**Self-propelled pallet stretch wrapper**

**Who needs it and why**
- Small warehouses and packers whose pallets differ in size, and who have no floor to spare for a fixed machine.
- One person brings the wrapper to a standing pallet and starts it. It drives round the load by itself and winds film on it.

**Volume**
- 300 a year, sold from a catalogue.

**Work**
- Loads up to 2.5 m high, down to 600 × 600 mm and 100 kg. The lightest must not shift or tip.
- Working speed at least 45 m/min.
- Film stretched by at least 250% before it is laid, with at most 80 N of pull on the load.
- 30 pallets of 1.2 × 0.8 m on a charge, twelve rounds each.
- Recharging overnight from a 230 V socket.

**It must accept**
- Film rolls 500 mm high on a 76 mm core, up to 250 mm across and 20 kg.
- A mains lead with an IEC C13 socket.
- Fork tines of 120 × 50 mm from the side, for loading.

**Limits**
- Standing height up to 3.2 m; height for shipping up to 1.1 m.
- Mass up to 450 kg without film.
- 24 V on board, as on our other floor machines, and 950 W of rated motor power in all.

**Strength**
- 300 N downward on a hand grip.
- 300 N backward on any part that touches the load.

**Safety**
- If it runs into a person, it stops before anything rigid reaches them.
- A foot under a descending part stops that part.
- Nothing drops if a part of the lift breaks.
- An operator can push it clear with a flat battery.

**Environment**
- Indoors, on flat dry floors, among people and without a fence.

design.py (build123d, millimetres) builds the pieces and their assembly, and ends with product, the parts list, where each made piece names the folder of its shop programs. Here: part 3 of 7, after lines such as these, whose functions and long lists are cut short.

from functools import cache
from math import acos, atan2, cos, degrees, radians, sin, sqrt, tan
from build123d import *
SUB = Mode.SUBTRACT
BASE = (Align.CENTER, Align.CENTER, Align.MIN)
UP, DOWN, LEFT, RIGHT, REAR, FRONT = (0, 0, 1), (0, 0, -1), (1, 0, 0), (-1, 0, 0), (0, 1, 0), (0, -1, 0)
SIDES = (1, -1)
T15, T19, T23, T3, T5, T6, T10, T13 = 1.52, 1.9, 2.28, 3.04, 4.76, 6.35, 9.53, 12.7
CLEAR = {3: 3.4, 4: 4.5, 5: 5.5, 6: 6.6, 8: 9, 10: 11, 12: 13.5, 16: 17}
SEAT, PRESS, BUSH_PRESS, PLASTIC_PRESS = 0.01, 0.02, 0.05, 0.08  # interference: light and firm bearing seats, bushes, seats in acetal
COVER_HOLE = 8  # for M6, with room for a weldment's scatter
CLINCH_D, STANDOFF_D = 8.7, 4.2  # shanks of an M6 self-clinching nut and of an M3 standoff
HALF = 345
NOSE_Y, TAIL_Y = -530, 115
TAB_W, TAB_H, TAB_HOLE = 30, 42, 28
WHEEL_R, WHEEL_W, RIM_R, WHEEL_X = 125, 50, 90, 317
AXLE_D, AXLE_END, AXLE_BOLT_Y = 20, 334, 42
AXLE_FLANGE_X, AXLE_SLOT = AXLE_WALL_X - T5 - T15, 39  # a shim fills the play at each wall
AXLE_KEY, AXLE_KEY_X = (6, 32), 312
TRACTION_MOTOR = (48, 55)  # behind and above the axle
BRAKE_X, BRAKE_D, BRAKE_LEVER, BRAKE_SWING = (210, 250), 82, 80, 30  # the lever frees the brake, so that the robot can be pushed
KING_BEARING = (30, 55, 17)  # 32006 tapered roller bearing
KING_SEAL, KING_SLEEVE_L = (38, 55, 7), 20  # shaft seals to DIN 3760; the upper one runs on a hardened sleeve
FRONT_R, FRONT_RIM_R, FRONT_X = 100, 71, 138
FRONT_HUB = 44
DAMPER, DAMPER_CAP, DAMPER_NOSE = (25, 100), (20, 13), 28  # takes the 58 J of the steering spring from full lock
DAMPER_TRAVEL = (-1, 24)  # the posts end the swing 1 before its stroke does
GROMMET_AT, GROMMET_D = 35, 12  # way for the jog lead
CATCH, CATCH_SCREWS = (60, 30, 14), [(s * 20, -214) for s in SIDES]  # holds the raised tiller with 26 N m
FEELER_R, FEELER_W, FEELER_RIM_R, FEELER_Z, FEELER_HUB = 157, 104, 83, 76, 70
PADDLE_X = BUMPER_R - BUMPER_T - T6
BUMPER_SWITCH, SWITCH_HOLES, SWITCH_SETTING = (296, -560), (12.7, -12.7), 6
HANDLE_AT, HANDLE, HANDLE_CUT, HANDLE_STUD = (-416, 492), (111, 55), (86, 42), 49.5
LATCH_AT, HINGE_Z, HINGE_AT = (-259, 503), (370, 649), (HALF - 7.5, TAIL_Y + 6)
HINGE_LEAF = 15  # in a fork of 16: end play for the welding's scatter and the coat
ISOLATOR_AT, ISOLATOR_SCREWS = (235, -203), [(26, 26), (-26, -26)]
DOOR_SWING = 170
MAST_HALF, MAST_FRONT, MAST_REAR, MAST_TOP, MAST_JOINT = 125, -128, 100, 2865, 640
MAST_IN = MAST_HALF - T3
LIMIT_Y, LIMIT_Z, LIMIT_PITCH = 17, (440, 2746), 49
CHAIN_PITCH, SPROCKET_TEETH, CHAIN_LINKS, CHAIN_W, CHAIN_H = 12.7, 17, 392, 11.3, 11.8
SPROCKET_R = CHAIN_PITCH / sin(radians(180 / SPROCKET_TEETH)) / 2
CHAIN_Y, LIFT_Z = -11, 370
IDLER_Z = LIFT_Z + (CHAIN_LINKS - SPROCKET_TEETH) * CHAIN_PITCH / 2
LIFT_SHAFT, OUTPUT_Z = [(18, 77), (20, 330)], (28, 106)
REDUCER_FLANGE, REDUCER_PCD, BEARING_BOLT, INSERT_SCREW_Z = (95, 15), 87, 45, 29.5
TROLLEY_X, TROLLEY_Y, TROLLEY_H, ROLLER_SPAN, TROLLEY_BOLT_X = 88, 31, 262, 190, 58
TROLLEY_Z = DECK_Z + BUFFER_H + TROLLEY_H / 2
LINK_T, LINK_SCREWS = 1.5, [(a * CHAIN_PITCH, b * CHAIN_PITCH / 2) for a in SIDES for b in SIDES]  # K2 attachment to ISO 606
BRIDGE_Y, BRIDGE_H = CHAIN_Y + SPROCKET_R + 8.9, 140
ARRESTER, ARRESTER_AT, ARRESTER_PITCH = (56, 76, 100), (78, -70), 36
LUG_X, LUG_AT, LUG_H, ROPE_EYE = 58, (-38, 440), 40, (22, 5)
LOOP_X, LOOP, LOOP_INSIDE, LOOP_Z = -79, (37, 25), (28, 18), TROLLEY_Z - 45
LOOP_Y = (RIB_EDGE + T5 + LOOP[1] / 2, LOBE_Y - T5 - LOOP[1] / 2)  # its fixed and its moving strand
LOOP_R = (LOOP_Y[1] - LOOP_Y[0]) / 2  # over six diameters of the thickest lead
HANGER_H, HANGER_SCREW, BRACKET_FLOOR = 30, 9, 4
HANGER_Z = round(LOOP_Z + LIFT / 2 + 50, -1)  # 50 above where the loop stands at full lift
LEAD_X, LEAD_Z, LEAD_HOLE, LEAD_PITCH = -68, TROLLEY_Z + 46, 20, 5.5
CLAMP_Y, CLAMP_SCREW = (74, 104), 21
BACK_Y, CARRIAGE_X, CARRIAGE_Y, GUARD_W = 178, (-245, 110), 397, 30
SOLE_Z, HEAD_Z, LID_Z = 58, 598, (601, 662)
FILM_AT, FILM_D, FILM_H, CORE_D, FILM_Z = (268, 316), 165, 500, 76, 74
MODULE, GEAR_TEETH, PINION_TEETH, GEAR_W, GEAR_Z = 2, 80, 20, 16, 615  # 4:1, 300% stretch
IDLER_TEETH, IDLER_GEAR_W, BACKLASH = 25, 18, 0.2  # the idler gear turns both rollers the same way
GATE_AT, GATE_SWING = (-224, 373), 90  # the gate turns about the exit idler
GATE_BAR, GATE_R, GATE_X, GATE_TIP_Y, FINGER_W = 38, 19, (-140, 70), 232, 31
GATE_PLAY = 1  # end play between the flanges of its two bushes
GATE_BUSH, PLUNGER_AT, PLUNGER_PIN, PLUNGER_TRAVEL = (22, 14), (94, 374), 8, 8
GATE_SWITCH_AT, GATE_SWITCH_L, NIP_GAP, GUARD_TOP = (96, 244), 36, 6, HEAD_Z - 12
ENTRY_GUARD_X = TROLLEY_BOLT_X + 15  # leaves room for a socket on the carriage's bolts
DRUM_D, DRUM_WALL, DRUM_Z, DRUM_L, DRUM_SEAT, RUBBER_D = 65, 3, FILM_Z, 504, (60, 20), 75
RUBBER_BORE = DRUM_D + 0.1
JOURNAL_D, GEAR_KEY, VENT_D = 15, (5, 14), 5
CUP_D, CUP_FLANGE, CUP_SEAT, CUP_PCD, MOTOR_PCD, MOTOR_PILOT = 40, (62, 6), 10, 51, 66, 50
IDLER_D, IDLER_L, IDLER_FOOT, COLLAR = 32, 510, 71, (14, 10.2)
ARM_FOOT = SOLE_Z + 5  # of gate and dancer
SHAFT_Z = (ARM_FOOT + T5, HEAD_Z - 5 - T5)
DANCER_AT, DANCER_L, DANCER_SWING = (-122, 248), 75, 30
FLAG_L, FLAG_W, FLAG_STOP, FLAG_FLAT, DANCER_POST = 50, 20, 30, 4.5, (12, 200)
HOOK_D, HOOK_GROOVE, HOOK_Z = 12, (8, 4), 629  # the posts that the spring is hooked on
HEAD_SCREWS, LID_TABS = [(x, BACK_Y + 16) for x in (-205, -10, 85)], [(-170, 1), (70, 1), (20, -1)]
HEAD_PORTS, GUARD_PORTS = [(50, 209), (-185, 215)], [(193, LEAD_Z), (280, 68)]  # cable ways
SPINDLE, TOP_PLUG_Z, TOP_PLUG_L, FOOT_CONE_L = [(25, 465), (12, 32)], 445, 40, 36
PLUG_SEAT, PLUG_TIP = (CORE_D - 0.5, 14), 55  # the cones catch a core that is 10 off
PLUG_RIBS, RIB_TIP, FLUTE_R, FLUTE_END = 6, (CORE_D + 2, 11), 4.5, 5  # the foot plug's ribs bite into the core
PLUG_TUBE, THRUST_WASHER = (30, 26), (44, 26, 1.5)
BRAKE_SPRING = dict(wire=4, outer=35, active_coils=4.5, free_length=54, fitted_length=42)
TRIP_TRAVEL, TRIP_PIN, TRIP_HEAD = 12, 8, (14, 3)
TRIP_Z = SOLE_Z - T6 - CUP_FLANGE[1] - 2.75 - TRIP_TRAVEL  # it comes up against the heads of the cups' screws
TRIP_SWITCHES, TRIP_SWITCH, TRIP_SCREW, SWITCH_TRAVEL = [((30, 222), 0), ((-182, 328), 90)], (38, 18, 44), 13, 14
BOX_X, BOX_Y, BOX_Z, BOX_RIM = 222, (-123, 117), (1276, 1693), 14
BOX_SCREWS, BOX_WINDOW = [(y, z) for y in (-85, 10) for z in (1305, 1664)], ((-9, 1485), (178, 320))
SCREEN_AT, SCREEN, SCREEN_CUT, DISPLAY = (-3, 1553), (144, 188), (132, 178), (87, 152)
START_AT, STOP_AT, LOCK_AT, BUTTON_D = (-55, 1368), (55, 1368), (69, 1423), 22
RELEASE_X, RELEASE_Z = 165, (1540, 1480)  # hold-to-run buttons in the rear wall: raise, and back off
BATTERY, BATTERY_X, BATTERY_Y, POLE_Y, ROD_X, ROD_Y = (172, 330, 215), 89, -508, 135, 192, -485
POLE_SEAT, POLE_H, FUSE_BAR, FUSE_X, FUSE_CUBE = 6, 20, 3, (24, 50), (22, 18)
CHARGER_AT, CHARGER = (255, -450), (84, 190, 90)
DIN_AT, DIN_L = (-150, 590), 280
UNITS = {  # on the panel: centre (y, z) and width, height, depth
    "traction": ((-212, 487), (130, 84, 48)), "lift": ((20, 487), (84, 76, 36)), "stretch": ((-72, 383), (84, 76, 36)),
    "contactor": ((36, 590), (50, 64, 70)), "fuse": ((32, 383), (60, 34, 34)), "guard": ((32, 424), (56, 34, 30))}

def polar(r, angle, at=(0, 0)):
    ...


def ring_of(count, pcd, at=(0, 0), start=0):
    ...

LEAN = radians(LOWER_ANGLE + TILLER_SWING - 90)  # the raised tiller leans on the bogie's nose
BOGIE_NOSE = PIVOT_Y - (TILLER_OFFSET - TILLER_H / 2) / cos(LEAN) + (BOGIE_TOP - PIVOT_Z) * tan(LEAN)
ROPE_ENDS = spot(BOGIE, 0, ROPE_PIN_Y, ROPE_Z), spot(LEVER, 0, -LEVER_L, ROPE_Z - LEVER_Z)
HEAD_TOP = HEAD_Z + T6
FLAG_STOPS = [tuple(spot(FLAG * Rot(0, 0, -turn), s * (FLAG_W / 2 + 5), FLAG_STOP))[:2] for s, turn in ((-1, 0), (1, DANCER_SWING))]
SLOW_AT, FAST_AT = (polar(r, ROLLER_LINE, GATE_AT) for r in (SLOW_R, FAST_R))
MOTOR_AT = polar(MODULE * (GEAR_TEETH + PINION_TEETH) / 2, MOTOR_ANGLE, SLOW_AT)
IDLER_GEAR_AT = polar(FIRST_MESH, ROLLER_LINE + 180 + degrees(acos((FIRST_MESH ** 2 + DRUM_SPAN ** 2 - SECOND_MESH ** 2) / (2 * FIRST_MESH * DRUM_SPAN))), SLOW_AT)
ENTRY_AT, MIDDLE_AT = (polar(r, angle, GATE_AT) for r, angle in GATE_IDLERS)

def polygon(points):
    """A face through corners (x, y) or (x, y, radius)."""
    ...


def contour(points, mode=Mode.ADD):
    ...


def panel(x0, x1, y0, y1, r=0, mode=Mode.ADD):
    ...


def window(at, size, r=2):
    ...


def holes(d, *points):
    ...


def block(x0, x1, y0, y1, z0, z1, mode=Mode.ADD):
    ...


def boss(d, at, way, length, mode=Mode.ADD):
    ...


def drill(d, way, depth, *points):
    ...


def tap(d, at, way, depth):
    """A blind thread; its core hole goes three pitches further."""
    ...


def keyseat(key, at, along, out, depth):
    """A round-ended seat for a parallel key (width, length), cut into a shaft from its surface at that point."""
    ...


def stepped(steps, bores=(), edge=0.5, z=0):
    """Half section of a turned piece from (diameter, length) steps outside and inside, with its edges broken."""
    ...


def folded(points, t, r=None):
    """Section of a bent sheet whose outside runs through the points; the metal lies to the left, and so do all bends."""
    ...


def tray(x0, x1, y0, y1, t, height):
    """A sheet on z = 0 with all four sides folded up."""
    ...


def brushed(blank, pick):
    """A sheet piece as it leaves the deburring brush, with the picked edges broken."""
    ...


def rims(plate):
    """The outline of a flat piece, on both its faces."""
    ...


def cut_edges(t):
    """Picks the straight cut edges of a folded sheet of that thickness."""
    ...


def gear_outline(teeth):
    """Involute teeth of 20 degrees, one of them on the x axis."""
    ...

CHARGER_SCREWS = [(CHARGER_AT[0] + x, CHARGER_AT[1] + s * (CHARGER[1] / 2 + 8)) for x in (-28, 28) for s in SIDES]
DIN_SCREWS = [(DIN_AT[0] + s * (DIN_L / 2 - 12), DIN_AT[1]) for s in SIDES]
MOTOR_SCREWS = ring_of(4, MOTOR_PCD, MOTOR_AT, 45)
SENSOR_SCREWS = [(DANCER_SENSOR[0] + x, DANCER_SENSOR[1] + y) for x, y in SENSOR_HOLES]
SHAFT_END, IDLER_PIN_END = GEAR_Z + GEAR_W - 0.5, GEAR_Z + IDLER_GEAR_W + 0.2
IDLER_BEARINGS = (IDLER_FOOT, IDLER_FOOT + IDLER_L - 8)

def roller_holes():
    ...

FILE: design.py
def make_trip_pin():
    with BuildPart() as p:
        revolve(stepped([TRIP_HEAD, (TRIP_PIN, SOLE_Z - TRIP_Z)]), Axis.Z)
        tap(5, (0, 0, TRIP_HEAD[1] + SOLE_Z - TRIP_Z), DOWN, 10)
    return p.part


def nip_guard(roller, d, ports=(), aside=0):
    """Stands on the sole and the back, and closes the way to the stretch rollers up to a finger-proof gap at that roller"""
    with BuildPart() as p:
        with BuildSketch(Plane.YZ):
            front, edge = BACK_Y + T3, roller[1] - sqrt((d / 2 + NIP_GAP) ** 2 - aside ** 2)
            contour([(front, SOLE_Z), (edge, SOLE_Z), (edge, GUARD_TOP, 4), (front, GUARD_TOP)])
            for at in ports:
                holes(GROMMET_D, at)
        extrude(amount=T3 / 2, both=True)
    return p.part


def make_entry_guard():
    return nip_guard(ENTRY_AT, IDLER_D, aside=ENTRY_GUARD_X - T3 / 2 - ENTRY_AT[0])


def make_exit_guard():
    return nip_guard(FAST_AT, RUBBER_D, GUARD_PORTS)


GATE_REAR = GATE_AT[1] + GATE_R


def gate_plate_blank():
    """A bar behind the stretch rollers, with a finger to each idler; its square corner meets the stop when the gate is open"""
    hinge, tip, front, half = GATE_AT[0] - GATE_R, CARRIAGE_X[1] - 2, GATE_REAR - GATE_BAR, FINGER_W / 2
    (ex, ey), (mx, my), nose = ENTRY_AT, MIDDLE_AT, 2 * GATE_SWITCH_AT[0] - tip
    with BuildPart() as p:
        with BuildSketch():
            contour([(hinge, GATE_REAR, 1), (tip, GATE_REAR, 8), (tip, GATE_TIP_Y, 4), (nose, GATE_TIP_Y, 4), (nose, ey - half, 4), (ex - half, ey - half, 14),
                     (ex - half, front, 10), (mx + half, front, 10), (mx + half, my - half, 14), (mx - half, my - half, 14), (mx - half, front, 10),
                     (hinge, front, GATE_R)])
            holes(GATE_BUSH[1], GATE_AT)
            holes(CLEAR[5], ENTRY_AT, MIDDLE_AT)
            holes(12, PLUNGER_AT)
            holes(5, GATE_SWITCH_AT)
        extrude(amount=T5)
    return p.part


def make_gate_plate():
    return brushed(gate_plate_blank(), rims)


def make_gate():
    """Covers both stretch rollers from the rear"""
    (x0, x1), rear = GATE_X, GATE_REAR - 3
    section = folded([(x1, ENTRY_AT[1] + IDLER_D / 2 + NIP_GAP), (x1, rear), (x0, rear), (x0, rear - 18)], T19)
    with BuildPart() as p:
        extrude(section, SHAFT_Z[1] - SHAFT_Z[0], dir=UP)
    return p.part


def make_gate_bush():
    """The gate turns on it, and the exit idler's shaft is screwed through it"""
    flange_t = ARM_FOOT - SOLE_Z - GATE_PLAY / 2
    with BuildPart() as p:
        revolve(stepped([(GATE_BUSH[0], flange_t), (GATE_BUSH[1] - 0.1, T5 + GATE_PLAY / 2)], [(CLEAR[5], SHAFT_Z[0] - SOLE_Z)], 0.3), Axis.Z)
    return p.part


def carriage_head_blank():
    with BuildPart() as p:
        with BuildSketch():
            panel(CARRIAGE_X[0] + 2, CARRIAGE_X[1] - 2, BACK_Y + 2, CARRIAGE_Y - 2, 4)
            roller_holes()
            holes(MOTOR_PILOT + 0.2, MOTOR_AT)
            holes(CLEAR[5], *MOTOR_SCREWS)
            holes(CLEAR[6], *HEAD_SCREWS)
            holes(6, *FLAG_STOPS)
            holes(HOOK_GROOVE[0] + 0.3, DANCER_POST)
            holes(10, IDLER_GEAR_AT)
            holes(12, GATE_SWITCH_AT)
            holes(4, *SENSOR_SCREWS)
            holes(GROMMET_D, *HEAD_PORTS)
        extrude(amount=T6)
    return p.part


def make_carriage_head():
    return brushed(carriage_head_blank(), rims)


def carriage_lid_blank():
    """Built on its top, as it is folded."""
    x0, x1 = CARRIAGE_X
    with BuildPart() as p:
        tray(-x1, -x0, BACK_Y, CARRIAGE_Y, T15, LID_Z[1] - LID_Z[0])
        for x, s in LID_TABS:
            drill(COVER_HOLE, (0, -s, 0), T15, (-x, CARRIAGE_Y if s > 0 else BACK_Y, LID_Z[1] - HEAD_TOP - TAB_HOLE))
    return p.part


def make_carriage_lid():
    return brushed(carriage_lid_blank(), cut_edges(T15))


def make_bearing_cup():
    with BuildPart() as p:
        revolve(stepped([(CUP_D, T6), CUP_FLANGE], [(32 - PRESS, CUP_SEAT), (27, T6 + CUP_FLANGE[1] - CUP_SEAT)]), Axis.Z)
        drill(CLEAR[5], UP, CUP_FLANGE[1], *[(*at, T6) for at in ring_of(3, CUP_PCD, start=90)])
    return p.part


def make_drum():
    with BuildPart() as p:
        revolve(stepped([(DRUM_D, DRUM_L)], [DRUM_SEAT, (DRUM_D - 2 * DRUM_WALL, DRUM_L - 2 * DRUM_SEAT[1]), DRUM_SEAT]), Axis.Z)
    return p.part


def make_drum_rubber():
    with BuildPart() as p:
        with BuildSketch():
            Circle(RUBBER_D / 2)
            Circle(RUBBER_BORE / 2, mode=SUB)
        extrude(amount=DRUM_L)
    return p.part


PLUG, PLUG_RIM = (DRUM_SEAT[0] + BUSH_PRESS, DRUM_SEAT[1] - 2), (DRUM_D, 3)  # a journal is pressed into the bored tube up to its rim, and no weld pulls it
JOURNAL_END = SHAFT_END - DRUM_Z - DRUM_L
JOURNAL_KEY_Z = JOURNAL_END - GEAR_W / 2


def make_top_journal():
    with BuildPart() as p:
        revolve(stepped([PLUG, PLUG_RIM, (20, HEAD_Z - DRUM_Z - DRUM_L - PLUG_RIM[1]), (JOURNAL_D, SHAFT_END - HEAD_Z)], z=-PLUG[1]), Axis.Z)
        tap(6, (0, 0, JOURNAL_END), DOWN, 12)
        keyseat(GEAR_KEY, (JOURNAL_D / 2, 0, JOURNAL_KEY_Z), UP, LEFT, 3)
    return p.part


def make_foot_journal():
    steps = [PLUG, PLUG_RIM, (20, DRUM_Z - SOLE_Z + CUP_SEAT - 9 - PLUG_RIM[1]), (JOURNAL_D + SEAT, 9)]
    with BuildPart() as p:
        revolve(stepped(steps, z=-PLUG[1]), Axis.Z)
        Hole(VENT_D / 2)
    return p.part


def make_gear_spacer():
    length = GEAR_Z - HEAD_Z - 9
    with BuildPart() as p:
        revolve(stepped([(20, length)], [(JOURNAL_D + 0.5, length)], 0.3), Axis.Z)
    return p.part


GEAR_BORE, GEAR_KEYWAY = JOURNAL_D + 0.02, JOURNAL_D / 2 + 2.3


def gear_blank(teeth, stock=0):
    with BuildPart() as p:
        revolve(stepped([(MODULE * (teeth + 2), GEAR_W)], [(GEAR_BORE - 2 * stock, GEAR_W)], 0.3), Axis.Z)
    return p.part


def gear(teeth):
    with BuildPart() as p:
        with BuildSketch():
            add(gear_outline(teeth))
            Circle(GEAR_BORE / 2, mode=SUB)
            panel(0, GEAR_KEYWAY, -GEAR_KEY[0] / 2, GEAR_KEY[0] / 2, mode=SUB)
        extrude(amount=GEAR_W)
    return p.part


def make_gear():
    return gear(GEAR_TEETH)


def make_pinion():
    return gear(PINION_TEETH)


IDLER_GEAR_BORE = [(28 - PRESS, 8), (24, IDLER_GEAR_W - 16), (28 - PRESS, 8)]


def idler_gear_blank(stock=0):
    (d, deep), shoulder, _ = IDLER_GEAR_BORE
    seat = (d - 2 * stock, deep)
    with BuildPart() as p:
        revolve(stepped([(MODULE * (IDLER_TEETH + 2), IDLER_GEAR_W)], [seat, shoulder, seat], 0.3), Axis.Z)
    return p.part


def make_idler_gear():
    with BuildPart() as p:
        extrude(gear_outline(IDLER_TEETH), IDLER_GEAR_W, dir=UP)
        add(idler_gear_blank(), mode=Mode.INTERSECT)
    return p.part


def make_idler_gear_pin():
    with BuildPart() as p:
        revolve(stepped([(9.95, T6), (17, GEAR_Z - HEAD_TOP), (12 + SEAT, IDLER_PIN_END - GEAR_Z)], z=HEAD_Z), Axis.Z)
        tap(6, (0, 0, IDLER_PIN_END), DOWN, 12)
    return p.part


def make_idler_tube():
    with BuildPart() as p:
        revolve(stepped([(IDLER_D, IDLER_L)], [(26 - SEAT, 8), (IDLER_D - 8, IDLER_L - 16), (26 - SEAT, 8)]), Axis.Z)
    return p.part


def make_idler_shaft():
    (z0, z1), low, high = SHAFT_Z, IDLER_BEARINGS[0] + 8, IDLER_BEARINGS[1]
    with BuildPart() as p:
        revolve(stepped([(10 + SEAT, low - z0), (13, high - low), (10 + SEAT, z1 - high)]), Axis.Z)
        tap(5, (0, 0, 0), UP, 12)
        tap(5, (0, 0, z1 - z0), DOWN, 12)
    return p.part


def make_idler_collar():
    """Carries an idler's lower bearing"""
    length = IDLER_FOOT - SHAFT_Z[0]
    with BuildPart() as p:
        revolve(stepped([(COLLAR[0], length)], [(COLLAR[1], length)], 0.3), Axis.Z)
    return p.part


FLAG_Z = HEAD_TOP + 2.7
FLAG_TOP = FLAG_Z + T10
DANCER_END = FLAG_TOP - 0.5


def make_dancer_pivot():
    with BuildPart() as p:
        revolve(stepped([(11.9, T6 + 2), (16, HEAD_Z - SOLE_Z - 2.5), (11.9, DANCER_END - HEAD_Z + 0.5)], z=SOLE_Z - T6), Axis.Z)
        tap(5, (0, 0, DANCER_END), DOWN, 11)
        for s in SIDES:
            block(-6, 6, *sorted((s * FLAG_FLAT, s * 6)), FLAG_Z, DANCER_END, SUB)
    return p.part


def make_dancer_arm():
    with BuildPart() as p:
        with BuildSketch():
            with Locations((-DANCER_L / 2, 0)):
                SlotCenterToCenter(DANCER_L, 28)
            holes(16.3, (0, 0))
            holes(CLEAR[5], (-DANCER_L, 0))
        extrude(amount=T5)
    return p.part


def make_dancer_flag():
    """Takes the spring and meets the stops; its off-centre hub is the cam that the sensor reads"""
    with BuildPart() as p:
        with BuildSketch():
            with Locations((0, FLAG_L / 2)):
                SlotCenterToCenter(FLAG_L, FLAG_W, rotation=90)
            with Locations((0, -5)):
                Circle(19)
            with BuildSketch(mode=SUB):
                Circle(6.1)
                Rectangle(14, 2 * FLAG_FLAT + 0.2, mode=Mode.INTERSECT)
            holes(HOOK_GROOVE[0] + 0.3, (0, FLAG_L))
        extrude(amount=T10)
    return p.part


def hook_post(foot, t):
    """Stands on a plate of that thickness, welded from below; the spring's eye lies in its groove"""
    with BuildPart() as p:
        revolve(stepped([(HOOK_GROOVE[0], t), (HOOK_D, HOOK_Z - HOOK_GROOVE[1] / 2 - foot), HOOK_GROOVE, (HOOK_D, 5)], edge=0.2, z=-t), Axis.Z)
    return p.part


def make_dancer_post():
    return hook_post(HEAD_TOP, T6)


def make_flag_pin():
    return hook_post(FLAG_TOP, T10)


def make_spindle():
    with BuildPart() as p:
        revolve(stepped(SPINDLE), Axis.Z)
        tap(12, (0, 0, 0), UP, 24)
    return p.part


DRAG_T = 4
FLANGE_T = FILM_Z - SOLE_Z - DRAG_T
PLUG_TUBE_L = TOP_PLUG_Z - FILM_Z - FOOT_CONE_L
BRAKE_SPRING_Z = TOP_PLUG_Z + TOP_PLUG_L + THRUST_WASHER[2]
BRAKE_SPRING_TOP = BRAKE_SPRING_Z + BRAKE_SPRING["fitted_length"]

def make_drag_washer():
    with BuildPart() as p:
        with BuildSketch():
            Circle(55)
            Circle(13, mode=SUB)
        extrude(amount=DRAG_T)
    return p.part


def core_plug(foot, seat, length):
    """Half section of a plug for the film's core, from the points of its foot: a seat, and a cone that leads the core on."""
    r, z, bore = seat[0] / 2, foot[-1][1], SPINDLE[0][0] / 2 + 0.1
    return Plane.XZ * polygon([(bore + 1, 0), *foot, (r, z + seat[1]), (PLUG_TIP / 2, length), (bore + 1, length), (bore, length - 1), (bore, 1)])


def foot_plug_blank():
    r, t = 57.5, FLANGE_T
    with BuildPart() as p:
        revolve(core_plug([(r - 1, 0), (r, 1), (r, t - 1), (r - 1, t), (RIB_TIP[0] / 2, t)], RIB_TIP, t + FOOT_CONE_L), Axis.Z)
    return p.part


def make_foot_plug():
    pitch = 360 / PLUG_RIBS
    with BuildPart() as p:
        add(foot_plug_blank())
        with BuildSketch(Plane.XY.offset(FLANGE_T)):
            with PolarLocations(0, PLUG_RIBS):
                SlotArc(Edge.make_circle(PLUG_SEAT[0] / 2 + FLUTE_R, start_angle=FLUTE_END, end_angle=pitch - FLUTE_END), 2 * FLUTE_R)
        extrude(amount=FOOT_CONE_L, mode=SUB)
    return p.part


def make_top_plug():
    r = PLUG_SEAT[0] / 2
    with BuildPart() as p:
        revolve(core_plug([(r - 1, 0), (r, 1)], PLUG_SEAT, TOP_PLUG_L), Axis.Z)
    return p.part


def tube(d, bore, length):
    with BuildPart() as p:
        with BuildSketch():
            Circle(d / 2)
            Circle(bore / 2, mode=SUB)
        extrude(amount=length)
    return p.part


def make_plug_tube():
    return tube(*PLUG_TUBE, PLUG_TUBE_L)


def make_brake_spring():
    return tube(BRAKE_SPRING["outer"], BRAKE_SPRING["outer"] - 2 * BRAKE_SPRING["wire"], BRAKE_SPRING["fitted_length"])


# ---------------------------------------------------------------- control box; its pieces lie with y along x and z along y

BOX_DOOR = (BOX_Y[0] + BOX_RIM, BOX_Y[1] - BOX_RIM, BOX_Z[0] + BOX_RIM, BOX_Z[1] - BOX_RIM)


def control_box_blank():
    with BuildPart() as p:
        tray(*BOX_Y, *BOX_Z, T15, BOX_X - T15 - MAST_HALF)
        with BuildSketch():  # the mast covers the window
            with Locations(BOX_WINDOW[0]):
                RectangleRounded(*BOX_WINDOW[1], 8)
            with Locations(*BOX_SCREWS):
                Circle(CLINCH_D / 2)
        extrude(amount=T15, mode=SUB)
        drill(BUTTON_D + 0.4, RIGHT, T15, *[(BOX_Y[1], z, RELEASE_X - MAST_HALF) for z in RELEASE_Z])
    return p.part


def make_control_box():
    return brushed(control_box_blank(), cut_edges(T15))


def make_box_stop():
    with BuildPart() as p:
        with BuildSketch():
            RectangleRounded(20, 40, 2)
        extrude(amount=-T15)
    return p.part


def box_frame_blank():
    with BuildPart() as p:
        with BuildSketch():
            panel(*BOX_Y, *BOX_Z, 1.5)
            panel(*BOX_DOOR, 2, SUB)
        extrude(amount=-T15)
    return p.part


def make_box_frame():
    return brushed(box_frame_blank(), lambda frame: [edge for face in frame.faces().filter_by(Axis.Z) for edge in face.edges()])


def box_door_blank():
    y0, y1, z0, z1 = BOX_DOOR
    with BuildPart() as p:
        with BuildSketch():
            panel(y0 + 2, y1 - 2, z0 + 2, z1 - 2, 2)
            window(SCREEN_AT, SCREEN_CUT, 1)
            holes(BUTTON_D + 0.4, START_AT, STOP_AT, LOCK_AT)
        extrude(amount=-T15)
    return p.part


def make_box_door():
    return brushed(box_door_blank(), rims)


# ---------------------------------------------------------------- standard parts

ACROSS_FLATS = {4: 7, 5: 8, 6: 10, 8: 13, 10: 16, 12: 18, 16: 24, 20: 30}
CAP_HEAD = {3: (5.5, 2.5), 4: (7, 3), 5: (8.5, 4), 6: (10, 5), 8: (13, 6), 10: (16, 8), 12: (18, 10)}
BUTTON_HEAD = {4: (7.6, 2.2, 2.5), 5: (9.5, 2.75, 3), 6: (10.5, 3.3, 4), 8: (14, 4.4, 5), 10: (17.5, 5.5, 6)}
HEX_HEAD = {8: 5.3, 10: 6.4, 12: 7.5, 16: 10}
NUT_H = {"ISO4032": {4: 3.2, 5: 4.7, 6: 5.2, 8: 6.8}, "ISO4035": {6: 3.2, 8: 4, 12: 6, 20: 10}, "ISO7040": {6: 5.2, 8: 6.8, 10: 8.4, 12: 10.8, 16: 14.8, 20: 18}}
WASHER = {"ISO7089": {8: (8.4, 16, 1.6), 20: (21, 37, 3)}, "ISO7093": {5: (5.3, 15, 1.2), 8: (8.4, 24, 2), 12: (13, 37, 3)}, "DIN440": {6: (6.6, 22, 2), 8: (9, 28, 3)}}
BALL_BEARING = {"6000": (10, 26, 8), "6001": (12, 28, 8), "6002": (15, 32, 9), "6203": (17, 40, 12), "6204": (20, 47, 14), "32006": KING_BEARING}


def hexagon(flats, z, height, mode=Mode.ADD):
    add(Solid.extrude(Pos(0, 0, z) * polygon(ring_of(6, flats / cos(radians(30)))), (0, 0, height)), mode=mode)


@cache
def standard(designation):
    """A screw, nut, washer or rod by its standard and size."""
    kind, size = designation.split()[:2]
    d, length = (float(v) for v in (size.lstrip("M") + "x0").split("x")[:2])
    with BuildPart() as p:
        if kind in NUT_H:
            hexagon(ACROSS_FLATS[d], 0, NUT_H[kind][d])
            if kind == "ISO7040":
                boss(ACROSS_FLATS[d] * 0.9, (0, 0, NUT_H[kind][d]), UP, 0.3 * d)
            drill(d, UP, 2 * d, (0, 0, 0))
        elif kind in WASHER:
            bore, outer, t = WASHER[kind][d]
            boss(outer, (0, 0, 0), UP, t)
            drill(bore, UP, t, (0, 0, 0))
        elif kind == "CLINCH":
            boss(11, (0, 0, 0), UP, 4)
            boss(CLINCH_D, (0, 0, 0), DOWN, 0.9)
            drill(d, UP, 5, (0, 0, -1))
        elif kind == "TAPPING":
            revolve(Plane.XZ * polygon([(0, -length), (0.3, -length), (d / 2, 0.8 * d - length), (d / 2, 0), (2.75, 0), (2.75, 1.4), (1.8, 2.4), (0, 2.4)]), Axis.Z)
            block(-1.4, 1.4, -0.35, 0.35, 1.1, 3, SUB)
            block(-0.35, 0.35, -1.4, 1.4, 1.1, 3, SUB)
        elif kind == "STANDOFF":
            boss(STANDOFF_D, (0, 0, 0), UP, length)
            drill(d, UP, length, (0, 0, 0))
        else:
            boss(d, (0, 0, 0), DOWN, length)
            if kind == "ISO4762":
                boss(CAP_HEAD[d][0], (0, 0, 0), UP, d)
                hexagon(CAP_HEAD[d][1], 0.45 * d, d, SUB)
            elif kind == "ISO7380":
                head, high, key = BUTTON_HEAD[d]
                revolve(Plane.XZ * polygon([(0, 0), (head / 2, 0), (head / 2, 0.15 * high), (0.42 * head, 0.55 * high), (0.28 * head, high), (0, high)]), Axis.Z)
                hexagon(key, 0.3 * high, d, SUB)
            elif kind == "ISO4017":
                hexagon(ACROSS_FLATS[d], 0, HEX_HEAD[d])
            elif kind == "ISO4026":
                hexagon(d / 2, -d / 2, d, SUB)
    return p.part


def sleeve(*steps, bore=0, z=0, edge=0.4):
    """A round part from (diameter, length) steps."""
    with BuildPart() as p:
        revolve(stepped(steps, [(bore, sum(length for _, length in steps))] if bore else (), edge, z), Axis.Z)
    return p.part


def bearing_ring(code, outer):
    d, outside, width = BALL_BEARING[code]
    race = round(d + 0.32 * (outside - d), 1)
    return sleeve((outside, width), bore=race + 0.1) if outer else sleeve((race, width), bore=d)


def parallel_key(width, length):
    with BuildPart() as p:
        with BuildSketch(Plane.YZ):
            SlotOverall(length, width, rotation=90)
        extrude(amount=width)
    return p.part


def panel_nut(d, t=3):
    with BuildPart() as p:
        hexagon(d + 4, 0, t)
        drill(d, UP, t, (0, 0, 0))
    return p.part


# ---------------------------------------------------------------- bought units

def tread(r, rim):
    with BuildPart() as p:
        revolve(Plane.XZ * polygon([(rim, -WHEEL_W / 2), (r, -WHEEL_W / 2 + 1, 9), (r, WHEEL_W / 2 - 1, 9), (rim, WHEEL_W / 2)]), Axis.Z)
    return p.part


def wheel_centre(rim, hub_d, hub_z):
    """Rim, hub and a web with six pockets on each face."""
    half = WHEEL_W / 2
    revolve(Plane.XZ * polygon([(0, hub_z[0]), (hub_d / 2, hub_z[0]), (hub_d / 2 + 1, 8 - half), (rim - 6, 6 - half), (rim - 5, -half), (rim, -half),
                                (rim, half), (rim - 5, half), (rim - 6, half - 6), (hub_d / 2 + 1, half - 8), (hub_d / 2, hub_z[1]), (0, hub_z[1])]), Axis.Z)
    for s in SIDES:
        with BuildSketch(Plane.XY.offset(s * 4)) as pockets:
            Circle(rim - 7)
            Circle(hub_d / 2 + 3, mode=SUB)
            for k in range(6):
                contour([(0, 0), polar(2 * rim, 60 * k - 14), polar(2 * rim, 60 * k + 14)], SUB)
        extrude(pockets.sketch, half, dir=(0, 0, s), mode=SUB)


def make_drive_wheel():
    with BuildPart() as p:
        wheel_centre(RIM_R, 46, (-27, AXLE_END + 1 - WHEEL_X))
        drill(AXLE_D, UP, 60, (0, 0, -30))
        block(0, AXLE_D / 2 + 2.8, -3, 3, -30, 30, SUB)
    return p.part


def make_front_wheel():
    half = FRONT_HUB / 2
    with BuildPart() as p:
        wheel_centre(FRONT_RIM_R, 56, (-half, half))
        drill(40, UP, FRONT_HUB, (0, 0, -half))
        drill(47 - PRESS, UP, 14, (0, 0, -half), (0, 0, half - 14))
    return p.part


def make_feeler_tyre():
    half, blocks = FEELER_W / 2, 40
    with BuildPart() as p:
        revolve(Plane.XZ * polygon([(FEELER_RIM_R, 12 - half), (108, -half, 40), (FEELER_R, 3 - half, 15), (FEELER_R, half - 3, 15), (108, half, 40),
                                    (FEELER_RIM_R, half - 12)]), Axis.Z)
        for z in (-20, 0, 20):
            revolve(Plane.XZ * polygon([(FEELER_R - 4, z - 1.5), (FEELER_R + 1, z - 1.5), (FEELER_R + 1, z + 1.5), (FEELER_R - 4, z + 1.5)]), Axis.Z, mode=SUB)
        rows = [(-half, -21.5, 0), (-18.5, -1.5, 0.5), (1.5, 18.5, 0), (21.5, half, 0.5)]
        add([Rot(0, 0, 360 * (k + shift) / blocks) * Solid.make_box(9, 5, z1 - z0 + 1, Plane((FEELER_R - 5, -2.5, z0 - 0.5))) for z0, z1, shift in rows
             for k in range(blocks)], mode=SUB)
    return p.part


def make_feeler_rim():
    half, lip, seat = FEELER_HUB / 2, FEELER_W / 2 - 10, (40 - PRESS) / 2
    side = [(17, half - 12), (seat, half - 12), (seat, half), (24, half), (24, 10), (50, 5), (FEELER_RIM_R - 12, 14), (FEELER_RIM_R - 7, lip), (FEELER_RIM_R, lip)]
    with BuildPart() as p:
        revolve(Plane.XZ * polygon(side + [(r, -z) for r, z in side[::-1]]), Axis.Z)
    return p.part


def make_transaxle():
    """Differential case, axle tubes with their flanges, motor and spring-applied brake"""
    wall, (y, z) = AXLE_FLANGE_X, TRACTION_MOTOR
    with BuildPart() as p:
        boss(124, (-45, 0, 0), LEFT, 90)
        boss(104, (-40, y, z), LEFT, 80)
        boss(98, (40, y, z), LEFT, 170)
        boss(BRAKE_D, (BRAKE_X[0], y, z), LEFT, BRAKE_X[1] - BRAKE_X[0])
        drill(12.1, RIGHT, 8.1, (BRAKE_X[1], y, z))
        boss(38, (-285, 0, 0), LEFT, 570)
        for s in SIDES:
            block(*sorted((s * wall, s * (wall - 12))), -55, 55, -24, 24)
            drill(AXLE_D + 0.1, (-s, 0, 0), 45, (s * 285, 0, 0))
            drill(10, (-s, 0, 0), 12, *[(s * wall, a * AXLE_BOLT_Y, 0) for a in SIDES])
    return p.part


def make_brake_lever():
    """Turned back, its ramps lift the brake's armature; its switch then blocks the traction controller"""
    with BuildPart() as p:
        with BuildSketch(Plane.YZ.offset(0.1)):
            Circle(25)
            with Locations((0, BRAKE_LEVER / 2)):
                SlotCenterToCenter(BRAKE_LEVER, 18, rotation=90)
        extrude(amount=4)
        boss(12, (0.1, 0, 0), RIGHT, 8)
        boss(16, (0.1, 0, BRAKE_LEVER), RIGHT, 30)
    return p.part


def make_king_seal():
    """Its open side faces +z, and its lip is drawn 0.2 into the shaft"""
    lip, rim, width = KING_SEAL[0] / 2 - 0.2, KING_SEAL[1] / 2, KING_SEAL[2]
    with BuildPart() as p:
        revolve(Plane.XZ * polygon([(lip + 1.2, 0), (rim - 0.5, 0), (rim, 0.5), (rim, width), (rim - 2, width), (rim - 2, 2), (lip + 3, 2), (lip + 3, width - 1),
                                    (lip + 1, width - 1), (lip, width - 2)]), Axis.Z)
    return p.part


def make_grease_nipple():
    with BuildPart() as p:
        revolve(Plane.XZ * polygon([(0, -5.5), (3, -5.5), (3, 3), (2.2, 4), (2.2, 5.5), (3.25, 7), (3.25, 8.5), (2, 10), (0, 10)]), Axis.Z)
        hexagon(7, 0, 3)
    return p.part


def make_film_core():
    """The foot plug's ribs have scored its lower end"""
    with BuildPart() as p:
        add(sleeve((CORE_D + 12, FILM_H + 4), bore=CORE_D))
        add(Pos(0, 0, -FLANGE_T) * make_foot_plug(), mode=SUB)
    return p.part


def make_half_shaft():
    with BuildPart() as p:
        revolve(stepped([(AXLE_D, 43.2), (26, 4.8), (AXLE_D, AXLE_END - 290)], z=242 - WHEEL_X), Axis.Z)
        keyseat(AXLE_KEY, (AXLE_D / 2, 0, AXLE_KEY_X - WHEEL_X), UP, LEFT, 3.5)
        tap(8, (0, 0, AXLE_END - WHEEL_X), DOWN, 19)
    return p.part


def make_rope():
    """5 mm wire rope with a thimble at each end and two clips."""
    length = (ROPE_ENDS[1] - ROPE_ENDS[0]).length
    with BuildPart() as p:
        boss(5, (0, 0, 0), LEFT, length)
        boss(5, (6, 4.5, 0), LEFT, 68)
        for x in (0, length):
            boss(22, (x, 0, -4.7), UP, 9.4)
        for x in (36, 60):
            block(x - 5, x + 5, -9, 13.5, -4.5, 6)
            for y in (-5, 9.5):
                boss(8, (x, y, 6), UP, 4)
                boss(4, (x, y, 10), UP, 7)
        drill(10.2, UP, 10, (0, 0, -5), (length, 0, -5))
    return p.part


def make_bumper_switch():
    with BuildPart() as p:
        block(-9, 9, -24.5, 24.5, 0, 17.5)
        boss(7, (9, 0, 11), LEFT, PADDLE_X - BUMPER_SWITCH[0] - 9)
        drill(4, UP, 12, *[(0, y, 0) for y in SWITCH_HOLES])
    return p.part


def make_damper():
    with BuildPart() as p:
        revolve(stepped([DAMPER], z=-DAMPER[1]), Axis.Z)
        drill(8.1, DOWN, 6, (0, 0, 0))
        drill(18, DOWN, 39, (0, 0, -6))
    return p.part


def make_damper_rod():
    back, out = DAMPER_TRAVEL
    return sleeve((17.8, 6), (8, out + 6 - back), DAMPER_CAP, z=-out - 12)


CATCH_Y = BOGIE_NOSE - T10 * tan(LEAN) + 0.2


def make_tiller_catch():
    w, deep, high = CATCH
    with BuildPart() as p:
        block(-w / 2, w / 2, CATCH_Y, CATCH_Y + deep, -high, 0)
        drill(CLEAR[5], DOWN, high, *CATCH_SCREWS)
    return p.part


def make_lift_motor():
    """Worm reducer on a square, tapped flange, with its motor pointing forward and a brake on its end; z is the output axis"""
    middle = sum(OUTPUT_Z) / 2
    with BuildPart() as p:
        with BuildSketch():
            RectangleRounded(REDUCER_FLANGE[0], REDUCER_FLANGE[0], 20)
            holes(8, *ring_of(4, REDUCER_PCD, start=45))
        extrude(amount=REDUCER_FLANGE[1])
        boss(66, (0, 0, 0), UP, middle)
        boss(100, (0, 0, middle - 35.5), UP, 71)
        block(-36, 36, 0, 71.5, middle - 32, middle + 32)
        boss(62, (-50, 40, middle), LEFT, 115)
        boss(92, (65, 40, middle), LEFT, 175)
        boss(80, (240, 40, middle), LEFT, 40)
        drill(30.1, UP, OUTPUT_Z[1], (0, 0, 0))
    return p.part


def make_lift_output():
    with BuildPart() as p:
        boss(30, (0, 0, OUTPUT_Z[0]), UP, OUTPUT_Z[1] - OUTPUT_Z[0])
        drill(LIFT_SHAFT[0][0], UP, OUTPUT_Z[1], (0, 0, 0))
        block(-11.8, 0, -3, 3, 0, OUTPUT_Z[1], SUB)
    return p.part


def make_flange_bearing():
    with BuildPart() as p:
        with BuildSketch():
            contour([(0, -74, 12), (33.5, 0, 30), (0, 74, 12), (-33.5, 0, 30)])
            holes(12, *[(0, s * BEARING_BOLT) for s in SIDES])
        extrude(amount=11)
        boss(60, (0, 0, 0), UP, 25)
        drill(29.1, UP, 25, (0, 0, 0))
    return p.part


def make_bearing_insert():
    with BuildPart() as p:
        revolve(stepped([(29, 32)], [(20, 32)], 0.4, 2), Axis.Z)
        drill(6, LEFT, 15, (0, 0, INSERT_SCREW_Z))
    return p.part


SPROCKET_TIP = SPROCKET_R + 2.5


def sprocket_plate():
    with BuildSketch() as teeth:
        Circle(SPROCKET_TIP)
        holes(8.6, *ring_of(SPROCKET_TEETH, 2 * SPROCKET_R))
    extrude(teeth.sketch, 3.6, both=True)


def make_sprocket():
    with BuildPart() as p:
        sprocket_plate()
        boss(52, (0, 0, 0), UP, 24.4)
        drill(20, UP, 30, (0, 0, -5))
        block(0, 12.8, -3, 3, -5, 25, SUB)
        drill(6, LEFT, 30, (0, 0, 16))
    return p.part


def make_idler_sprocket():
    with BuildPart() as p:
        sprocket_plate()
        boss(46, (0, 0, -6), UP, 12)
        drill(24.1, UP, 12, (0, 0, -6))
    return p.part


def make_chain():
    span = IDLER_Z - LIFT_Z
    with BuildPart() as p:
        with BuildSketch(Plane.YZ):
            with Locations((0, span / 2)):
                SlotCenterToCenter(span, 2 * SPROCKET_R + CHAIN_H, rotation=90)
                SlotCenterToCenter(span, 2 * SPROCKET_R - CHAIN_H, rotation=90, mode=SUB)
        extrude(amount=CHAIN_W / 2, both=True)
        drill(2 * SPROCKET_TIP, LEFT, 7.75, (-3.875, 0, 0), (-3.875, 0, span))
    return p.part


def make_chain_link():
    strand, half = CHAIN_Y + SPROCKET_R + CHAIN_H / 2, CHAIN_W / 2
    with BuildPart() as p:
        block(-half - LINK_T, half + LINK_T, strand - CHAIN_H, BRIDGE_Y, -12, 12)
        block(-19, 19, BRIDGE_Y - LINK_T, BRIDGE_Y, -12, 12)
        block(-half, half, 0, strand, -12, 12, SUB)
        drill(CLEAR[4], FRONT, LINK_T, *[(x, BRIDGE_Y, z) for x, z in LINK_SCREWS])
    return p.part


def make_limit_switch():
    """It senses at the middle of its face, between its two screws."""
    with BuildPart() as p:
        block(-12, 12, -32, 32, 0, MAST_IN - TROLLEY_X - 3)
        drill(5, UP, 14, *[(0, s * LIMIT_PITCH / 2, 0) for s in SIDES])
    return p.part


def make_arrester():
    """Its sprung drum follows the lift, and locks when the rope runs faster than 0.5 m/s"""
    with BuildPart() as p:
        with BuildSketch():
            RectangleRounded(*ARRESTER[:2], 6)
        extrude(amount=-ARRESTER[2])
        drill(8, DOWN, 16, *[(0, s * ARRESTER_PITCH / 2, 0) for s in SIDES])
    return p.part


def make_rope_eye():
    d, t = ROPE_EYE
    with BuildPart() as p:
        boss(d, (0, 0, 0), UP, t)
        block(-4, 4, 0, 30, 0, t)
        drill(8.4, UP, t, (0, 0, 0))
    return p.part


def loop_bracket(y, z, way):
    """An open end of the energy chain, with its floor on the plane at y."""
    half = HANGER_H / 2
    block(-LOOP[0] / 2, LOOP[0] / 2, *sorted((y, y + way * LOOP[1])), z - half, z + half)
    block(-LOOP_INSIDE[0] / 2, LOOP_INSIDE[0] / 2, *sorted((y + way * BRACKET_FLOOR, y + way * LOOP[1])), z - half, z + half, SUB)
    drill(CLEAR[4], (0, way, 0), BRACKET_FLOOR, *[(s * HANGER_SCREW, y, z) for s in SIDES])


def make_energy_chain():
    middle, top = sum(LOOP_Y) / 2, HANGER_Z - HANGER_H / 2
    with BuildPart() as p:
        for (w, h), mode in ((LOOP, Mode.ADD), (LOOP_INSIDE, SUB)):
            with BuildSketch(Plane.YZ) as band:
                with Locations((middle, top)):
                    SlotCenterToCenter(2 * (top - LOOP_Z), 2 * LOOP_R + h, rotation=90)
                    SlotCenterToCenter(2 * (top - LOOP_Z), 2 * LOOP_R - h, rotation=90, mode=SUB)
                contour([(MAST_FRONT, 0), (LOOP[1], 0), (LOOP[1], TROLLEY_Z - HANGER_H / 2 - 0.5), (middle, TROLLEY_Z - HANGER_H / 2 - 0.5), (middle, top),
                         (MAST_FRONT, top)], Mode.INTERSECT)
            extrude(band.sketch, w / 2, both=True, mode=mode)
        loop_bracket(LOOP_Y[0] - LOOP[1] / 2, HANGER_Z, 1)
    return p.part


def make_loop_bracket():
    with BuildPart() as p:
        loop_bracket(0, 0, -1)
    return p.part


CLAMP_T = 1.5


def make_lead_clamp():
    """Holds the five leads flat on the trolley plate, clear of the mast's cover"""
    half = LOOP_INSIDE[0] / 2
    with BuildPart() as p:
        block(-5, 5, -CLAMP_SCREW - 5, CLAMP_SCREW + 5, 0, CLAMP_T)
        block(-5, 5, -half - CLAMP_T, half + CLAMP_T, 0, LEAD_PITCH + CLAMP_T)
        block(-5, 5, -half, half, 0, LEAD_PITCH, SUB)
        drill(CLEAR[4], UP, CLAMP_T, *[(0, s * CLAMP_SCREW, 0) for s in SIDES])
    return p.part


def make_trip_switch():
    with BuildPart() as p:
        Box(*TRIP_SWITCH, align=BASE)
        drill(8.1, UP, 6, (0, 0, 0))
        drill(12, UP, SWITCH_TRAVEL + 4, (0, 0, 6))
        drill(4, UP, 10, *[(s * TRIP_SCREW, 0, 0) for s in SIDES])
    return p.part


def make_trip_plunger():
    return sleeve((8, SOLE_Z - TRIP_Z + 6), (11.8, 4), z=TRIP_Z - SOLE_Z)


PLUNGER_THREAD = T5 + 3


def make_gate_latch():
    with BuildPart() as p:
        boss(12, (0, 0, -PLUNGER_THREAD), UP, PLUNGER_THREAD + 16)
        hexagon(14, 0, 8)
        drill(PLUNGER_PIN + 0.1, UP, PLUNGER_THREAD + 16, (0, 0, -PLUNGER_THREAD))
        drill(10, UP, PLUNGER_TRAVEL + 4, (0, 0, 0))
    return p.part


def make_gate_latch_pin():
    reach = PLUNGER_THREAD + PLUNGER_TRAVEL
    return sleeve((PLUNGER_PIN, reach), (9.8, 4), (PLUNGER_PIN, 12), (21, 16), z=-reach)


def make_stretch_motor():
    with BuildPart() as p:
        revolve(stepped([(76, 135), (80, 75), (MOTOR_PILOT, 4)], z=-210), Axis.Z)
        drill(5, DOWN, 12, *ring_of(4, MOTOR_PCD, start=45))
        drill(20.1, DOWN, 24, (0, 0, 4))
    return p.part


def make_stretch_shaft():
    end = SHAFT_END - HEAD_Z
    with BuildPart() as p:
        revolve(stepped([(20, GEAR_Z - HEAD_Z + 19.9), (JOURNAL_D, SHAFT_END - GEAR_Z)], z=-19.9), Axis.Z)
        keyseat(GEAR_KEY, (JOURNAL_D / 2, 0, end - GEAR_W / 2), UP, LEFT, 3)
        tap(6, (0, 0, end), DOWN, 12)
    return p.part


def small_sensor(size, screws, d):
    with BuildPart() as p:
        Box(*size, align=BASE)
        drill(CLEAR[d], UP, size[2], *screws)
    return p.part


def make_battery():
    with BuildPart() as p:
        with BuildSketch():
            RectangleRounded(*BATTERY[:2], 8)
        extrude(amount=BATTERY[2])
        chamfer(p.edges().group_by(Axis.Z)[0], 2)
        for s in SIDES:
            boss(18, (0, s * POLE_Y, BATTERY[2]), UP, POLE_SEAT)
            boss(8, (0, s * POLE_Y, BATTERY[2]), UP, POLE_H)
    return p.part


def make_pole_fuses():
    """A bar that sits on the plus pole, with a cube fuse for the robot and one for the charger."""
    with BuildPart() as p:
        block(-11, FUSE_X[1] + FUSE_CUBE[0] / 2, -11, 11, 0, FUSE_BAR)
        drill(8.5, UP, FUSE_BAR, (0, 0, 0))
        with Locations(*[(x, 0, FUSE_BAR) for x in FUSE_X]):
            Box(FUSE_CUBE[0], FUSE_CUBE[0], FUSE_CUBE[1], align=BASE)
    return p.part


def make_charger():
    w, length, high = CHARGER
    with BuildPart() as p:
        Box(w, length, high, align=BASE)
        Box(w, length + 32, 2, align=BASE)
        for x in range(-30, 31, 10):
            block(x - 2.5, x + 2.5, -length / 2, length / 2, high - 10, high, SUB)
        drill(CLEAR[5], UP, 2, *[(x - CHARGER_AT[0], y - CHARGER_AT[1]) for x, y in CHARGER_SCREWS])
    return p.part


def panel_unit(name):
    """A case with two fixing ears and a terminal ledge."""
    w, h, deep = UNITS[name][1]
    with BuildPart() as p:
        Box(w, h, deep, align=BASE)
        Box(w + 24, 20, 2, align=BASE)
        block(-w / 2, w / 2, -h / 2, 10 - h / 2, deep - 12, deep, SUB)
        drill(CLEAR[4], UP, 2, *[(s * (w / 2 + 6), 0) for s in SIDES])
    return p.part


def make_din_rail():  # TH35-7.5 to IEC 60715
    side = [(13.5, 0), (13.5, 6.5), (17.5, 6.5), (17.5, 7.5), (12.5, 7.5), (12.5, 1)]
    with BuildPart() as p:
        extrude(Plane.YZ * polygon(side + [(-y, z) for y, z in side[::-1]]), DIN_L / 2, both=True)
        drill(CLEAR[4], UP, 1, *[(y - DIN_AT[0], 0) for y, _ in DIN_SCREWS])
    return p.part


def rail_unit(size, ways, opening):
    """A case that clips on the rail, with a row of terminals above and below."""
    w, h, deep = size
    with BuildPart() as p:
        block(-w / 2, w / 2, -h / 2, h / 2, 4.5, deep)
        block(-w / 2, w / 2, -17, 17, 0, 7.5, SUB)
        block(-w / 2, w / 2, -17.5, 17.5, 6.5, 7.5, SUB)
        drill(opening, DOWN, 5, *[((k + 0.5) * w / ways - w / 2, s * (h / 2 - opening / 2 - 4), deep) for k in range(ways) for s in SIDES])
    return p.part


def make_handle():
    w, h = HANDLE_CUT
    with BuildPart() as p:
        with BuildSketch():
            RectangleRounded(*HANDLE, 4)
        extrude(amount=2.5)
        with BuildSketch():
            RectangleRounded(w - 1, h - 1, 3)
        extrude(amount=-20)
        block(2 - w / 2, w / 2 - 2, 3 - h / 2, h / 2 - 3, -18.5, 3, SUB)
        extrude(Plane.YZ * polygon([(5, -2), (h / 2 - 2, -2), (h / 2 - 2, 2.5), (8, 8, 1.5), (5, 6, 1)]), w / 2 - 1.5, both=True)
        for s in SIDES:
            boss(4, (s * HANDLE_STUD, 0, 0), DOWN, 9)
    return p.part


def make_latch():
    with BuildPart() as p:
        with BuildSketch():
            SlotOverall(92, 31, rotation=90)
        extrude(amount=4)
        chamfer(p.edges().group_by(Axis.Z)[-1], 2)
        boss(BUTTON_D, (0, 0, 0), DOWN, 9)
        drill(10.1, UP, 20, (0, 0, -10))
    return p.part


def latch_spindle():
    """The spindle ends in a square for the cam."""
    boss(10, (0, 0, 4), DOWN, 13.2)
    block(-4, 4, -4, 4, -12, -9.2)
    drill(5, UP, 10, (0, 0, -12))


def make_latch_lever():
    with BuildPart() as p:
        with BuildSketch(Plane.XY.offset(4.1)):
            SlotOverall(66, 17, rotation=90)
        extrude(amount=3)
        boss(10, (0, 0, 4), UP, 1)
        latch_spindle()
    return p.part


def make_lock_core():
    with BuildPart() as p:
        boss(18, (0, 0, 4.1), UP, 2)
        boss(10, (0, 0, 4), UP, 1)
        latch_spindle()
        block(-1, 1, -5, 5, 3, 7, SUB)
    return p.part


def latch_cam(catch):
    with BuildPart() as p:
        block(-9, 9, -8, 8, -12.2, -9.2)
        block(9, 43, -6, 6, -12.2, -9.2)
        block(36, 43, -6, 6, -9.2, -catch)
        block(-4, 4, -4, 4, -13, 0, SUB)
    return p.part


def hinge_half(moving):
    """A weld-on hinge, symmetric about its middle: the fixed leaf is forked, and its lugs stop the door. The pin goes in after coating."""
    face, half = HALF - HINGE_AT[0], HINGE_LEAF / 2
    with BuildPart() as p:
        if moving:
            boss(10, (0, 0, -half), UP, HINGE_LEAF)
            block(face - T23, face, TAIL_Y - HINGE_AT[1], 1, -half, half)
            block(0, face, -3, 1, -half, half)
            drill(5.1, UP, 16, (0, 0, -8))
        else:
            block(-16, -9, TAIL_Y - HINGE_AT[1], -2, -8, 8)
            for z in (-16, 8):
                boss(10, (0, 0, z), UP, 8)
                block(-16, 0, TAIL_Y - HINGE_AT[1], -2, z, z + 8)
                add(Rot(0, 0, DOOR_SWING) * Solid.make_box(4, 15.5, 8, Plane((face, -10, z))))
            drill(5, UP, 32, (0, 0, -16))
    return p.part


BOX_HINGE = (BOX_X - 8, BOX_DOOR[0] + 8)


def box_hinge_half(moving):
    with BuildPart() as p:
        if moving:
            boss(8, (0, 0, -7.8), UP, 15.6)
            block(0, 8 - T15, -2, 2, -7.8, 7.8)
            block(5 - T15, 8 - T15, -2, 14, -7.8, 7.8)
            drill(4.1, UP, 16, (0, 0, -8))
        else:
            boss(4, (0, 0, -16), UP, 32)
            block(-18, -14, BOX_Y[0] + T15 - BOX_HINGE[1], 2, -16, 16)
            for z in (-16, 8):
                boss(8, (0, 0, z), UP, 8)
                block(-18, 0, -2, 2, z, z + 8)
    return p.part


def make_isolator():
    with BuildPart() as p:
        with BuildSketch():
            RectangleRounded(66, 66, 6)
        extrude(amount=15)
        boss(60, (0, 0, 15), UP, 10)
        add([Rot(0, 0, a) * Solid.make_box(6, 7, 7, Plane((25, -3.5, 16))) for a in (-115, -85, 20)], mode=SUB)  # for padlocks
        block(-22, 22, -22, 22, -56, 0)
        drill(CLEAR[3], UP, 15, *ISOLATOR_SCREWS)
    return p.part
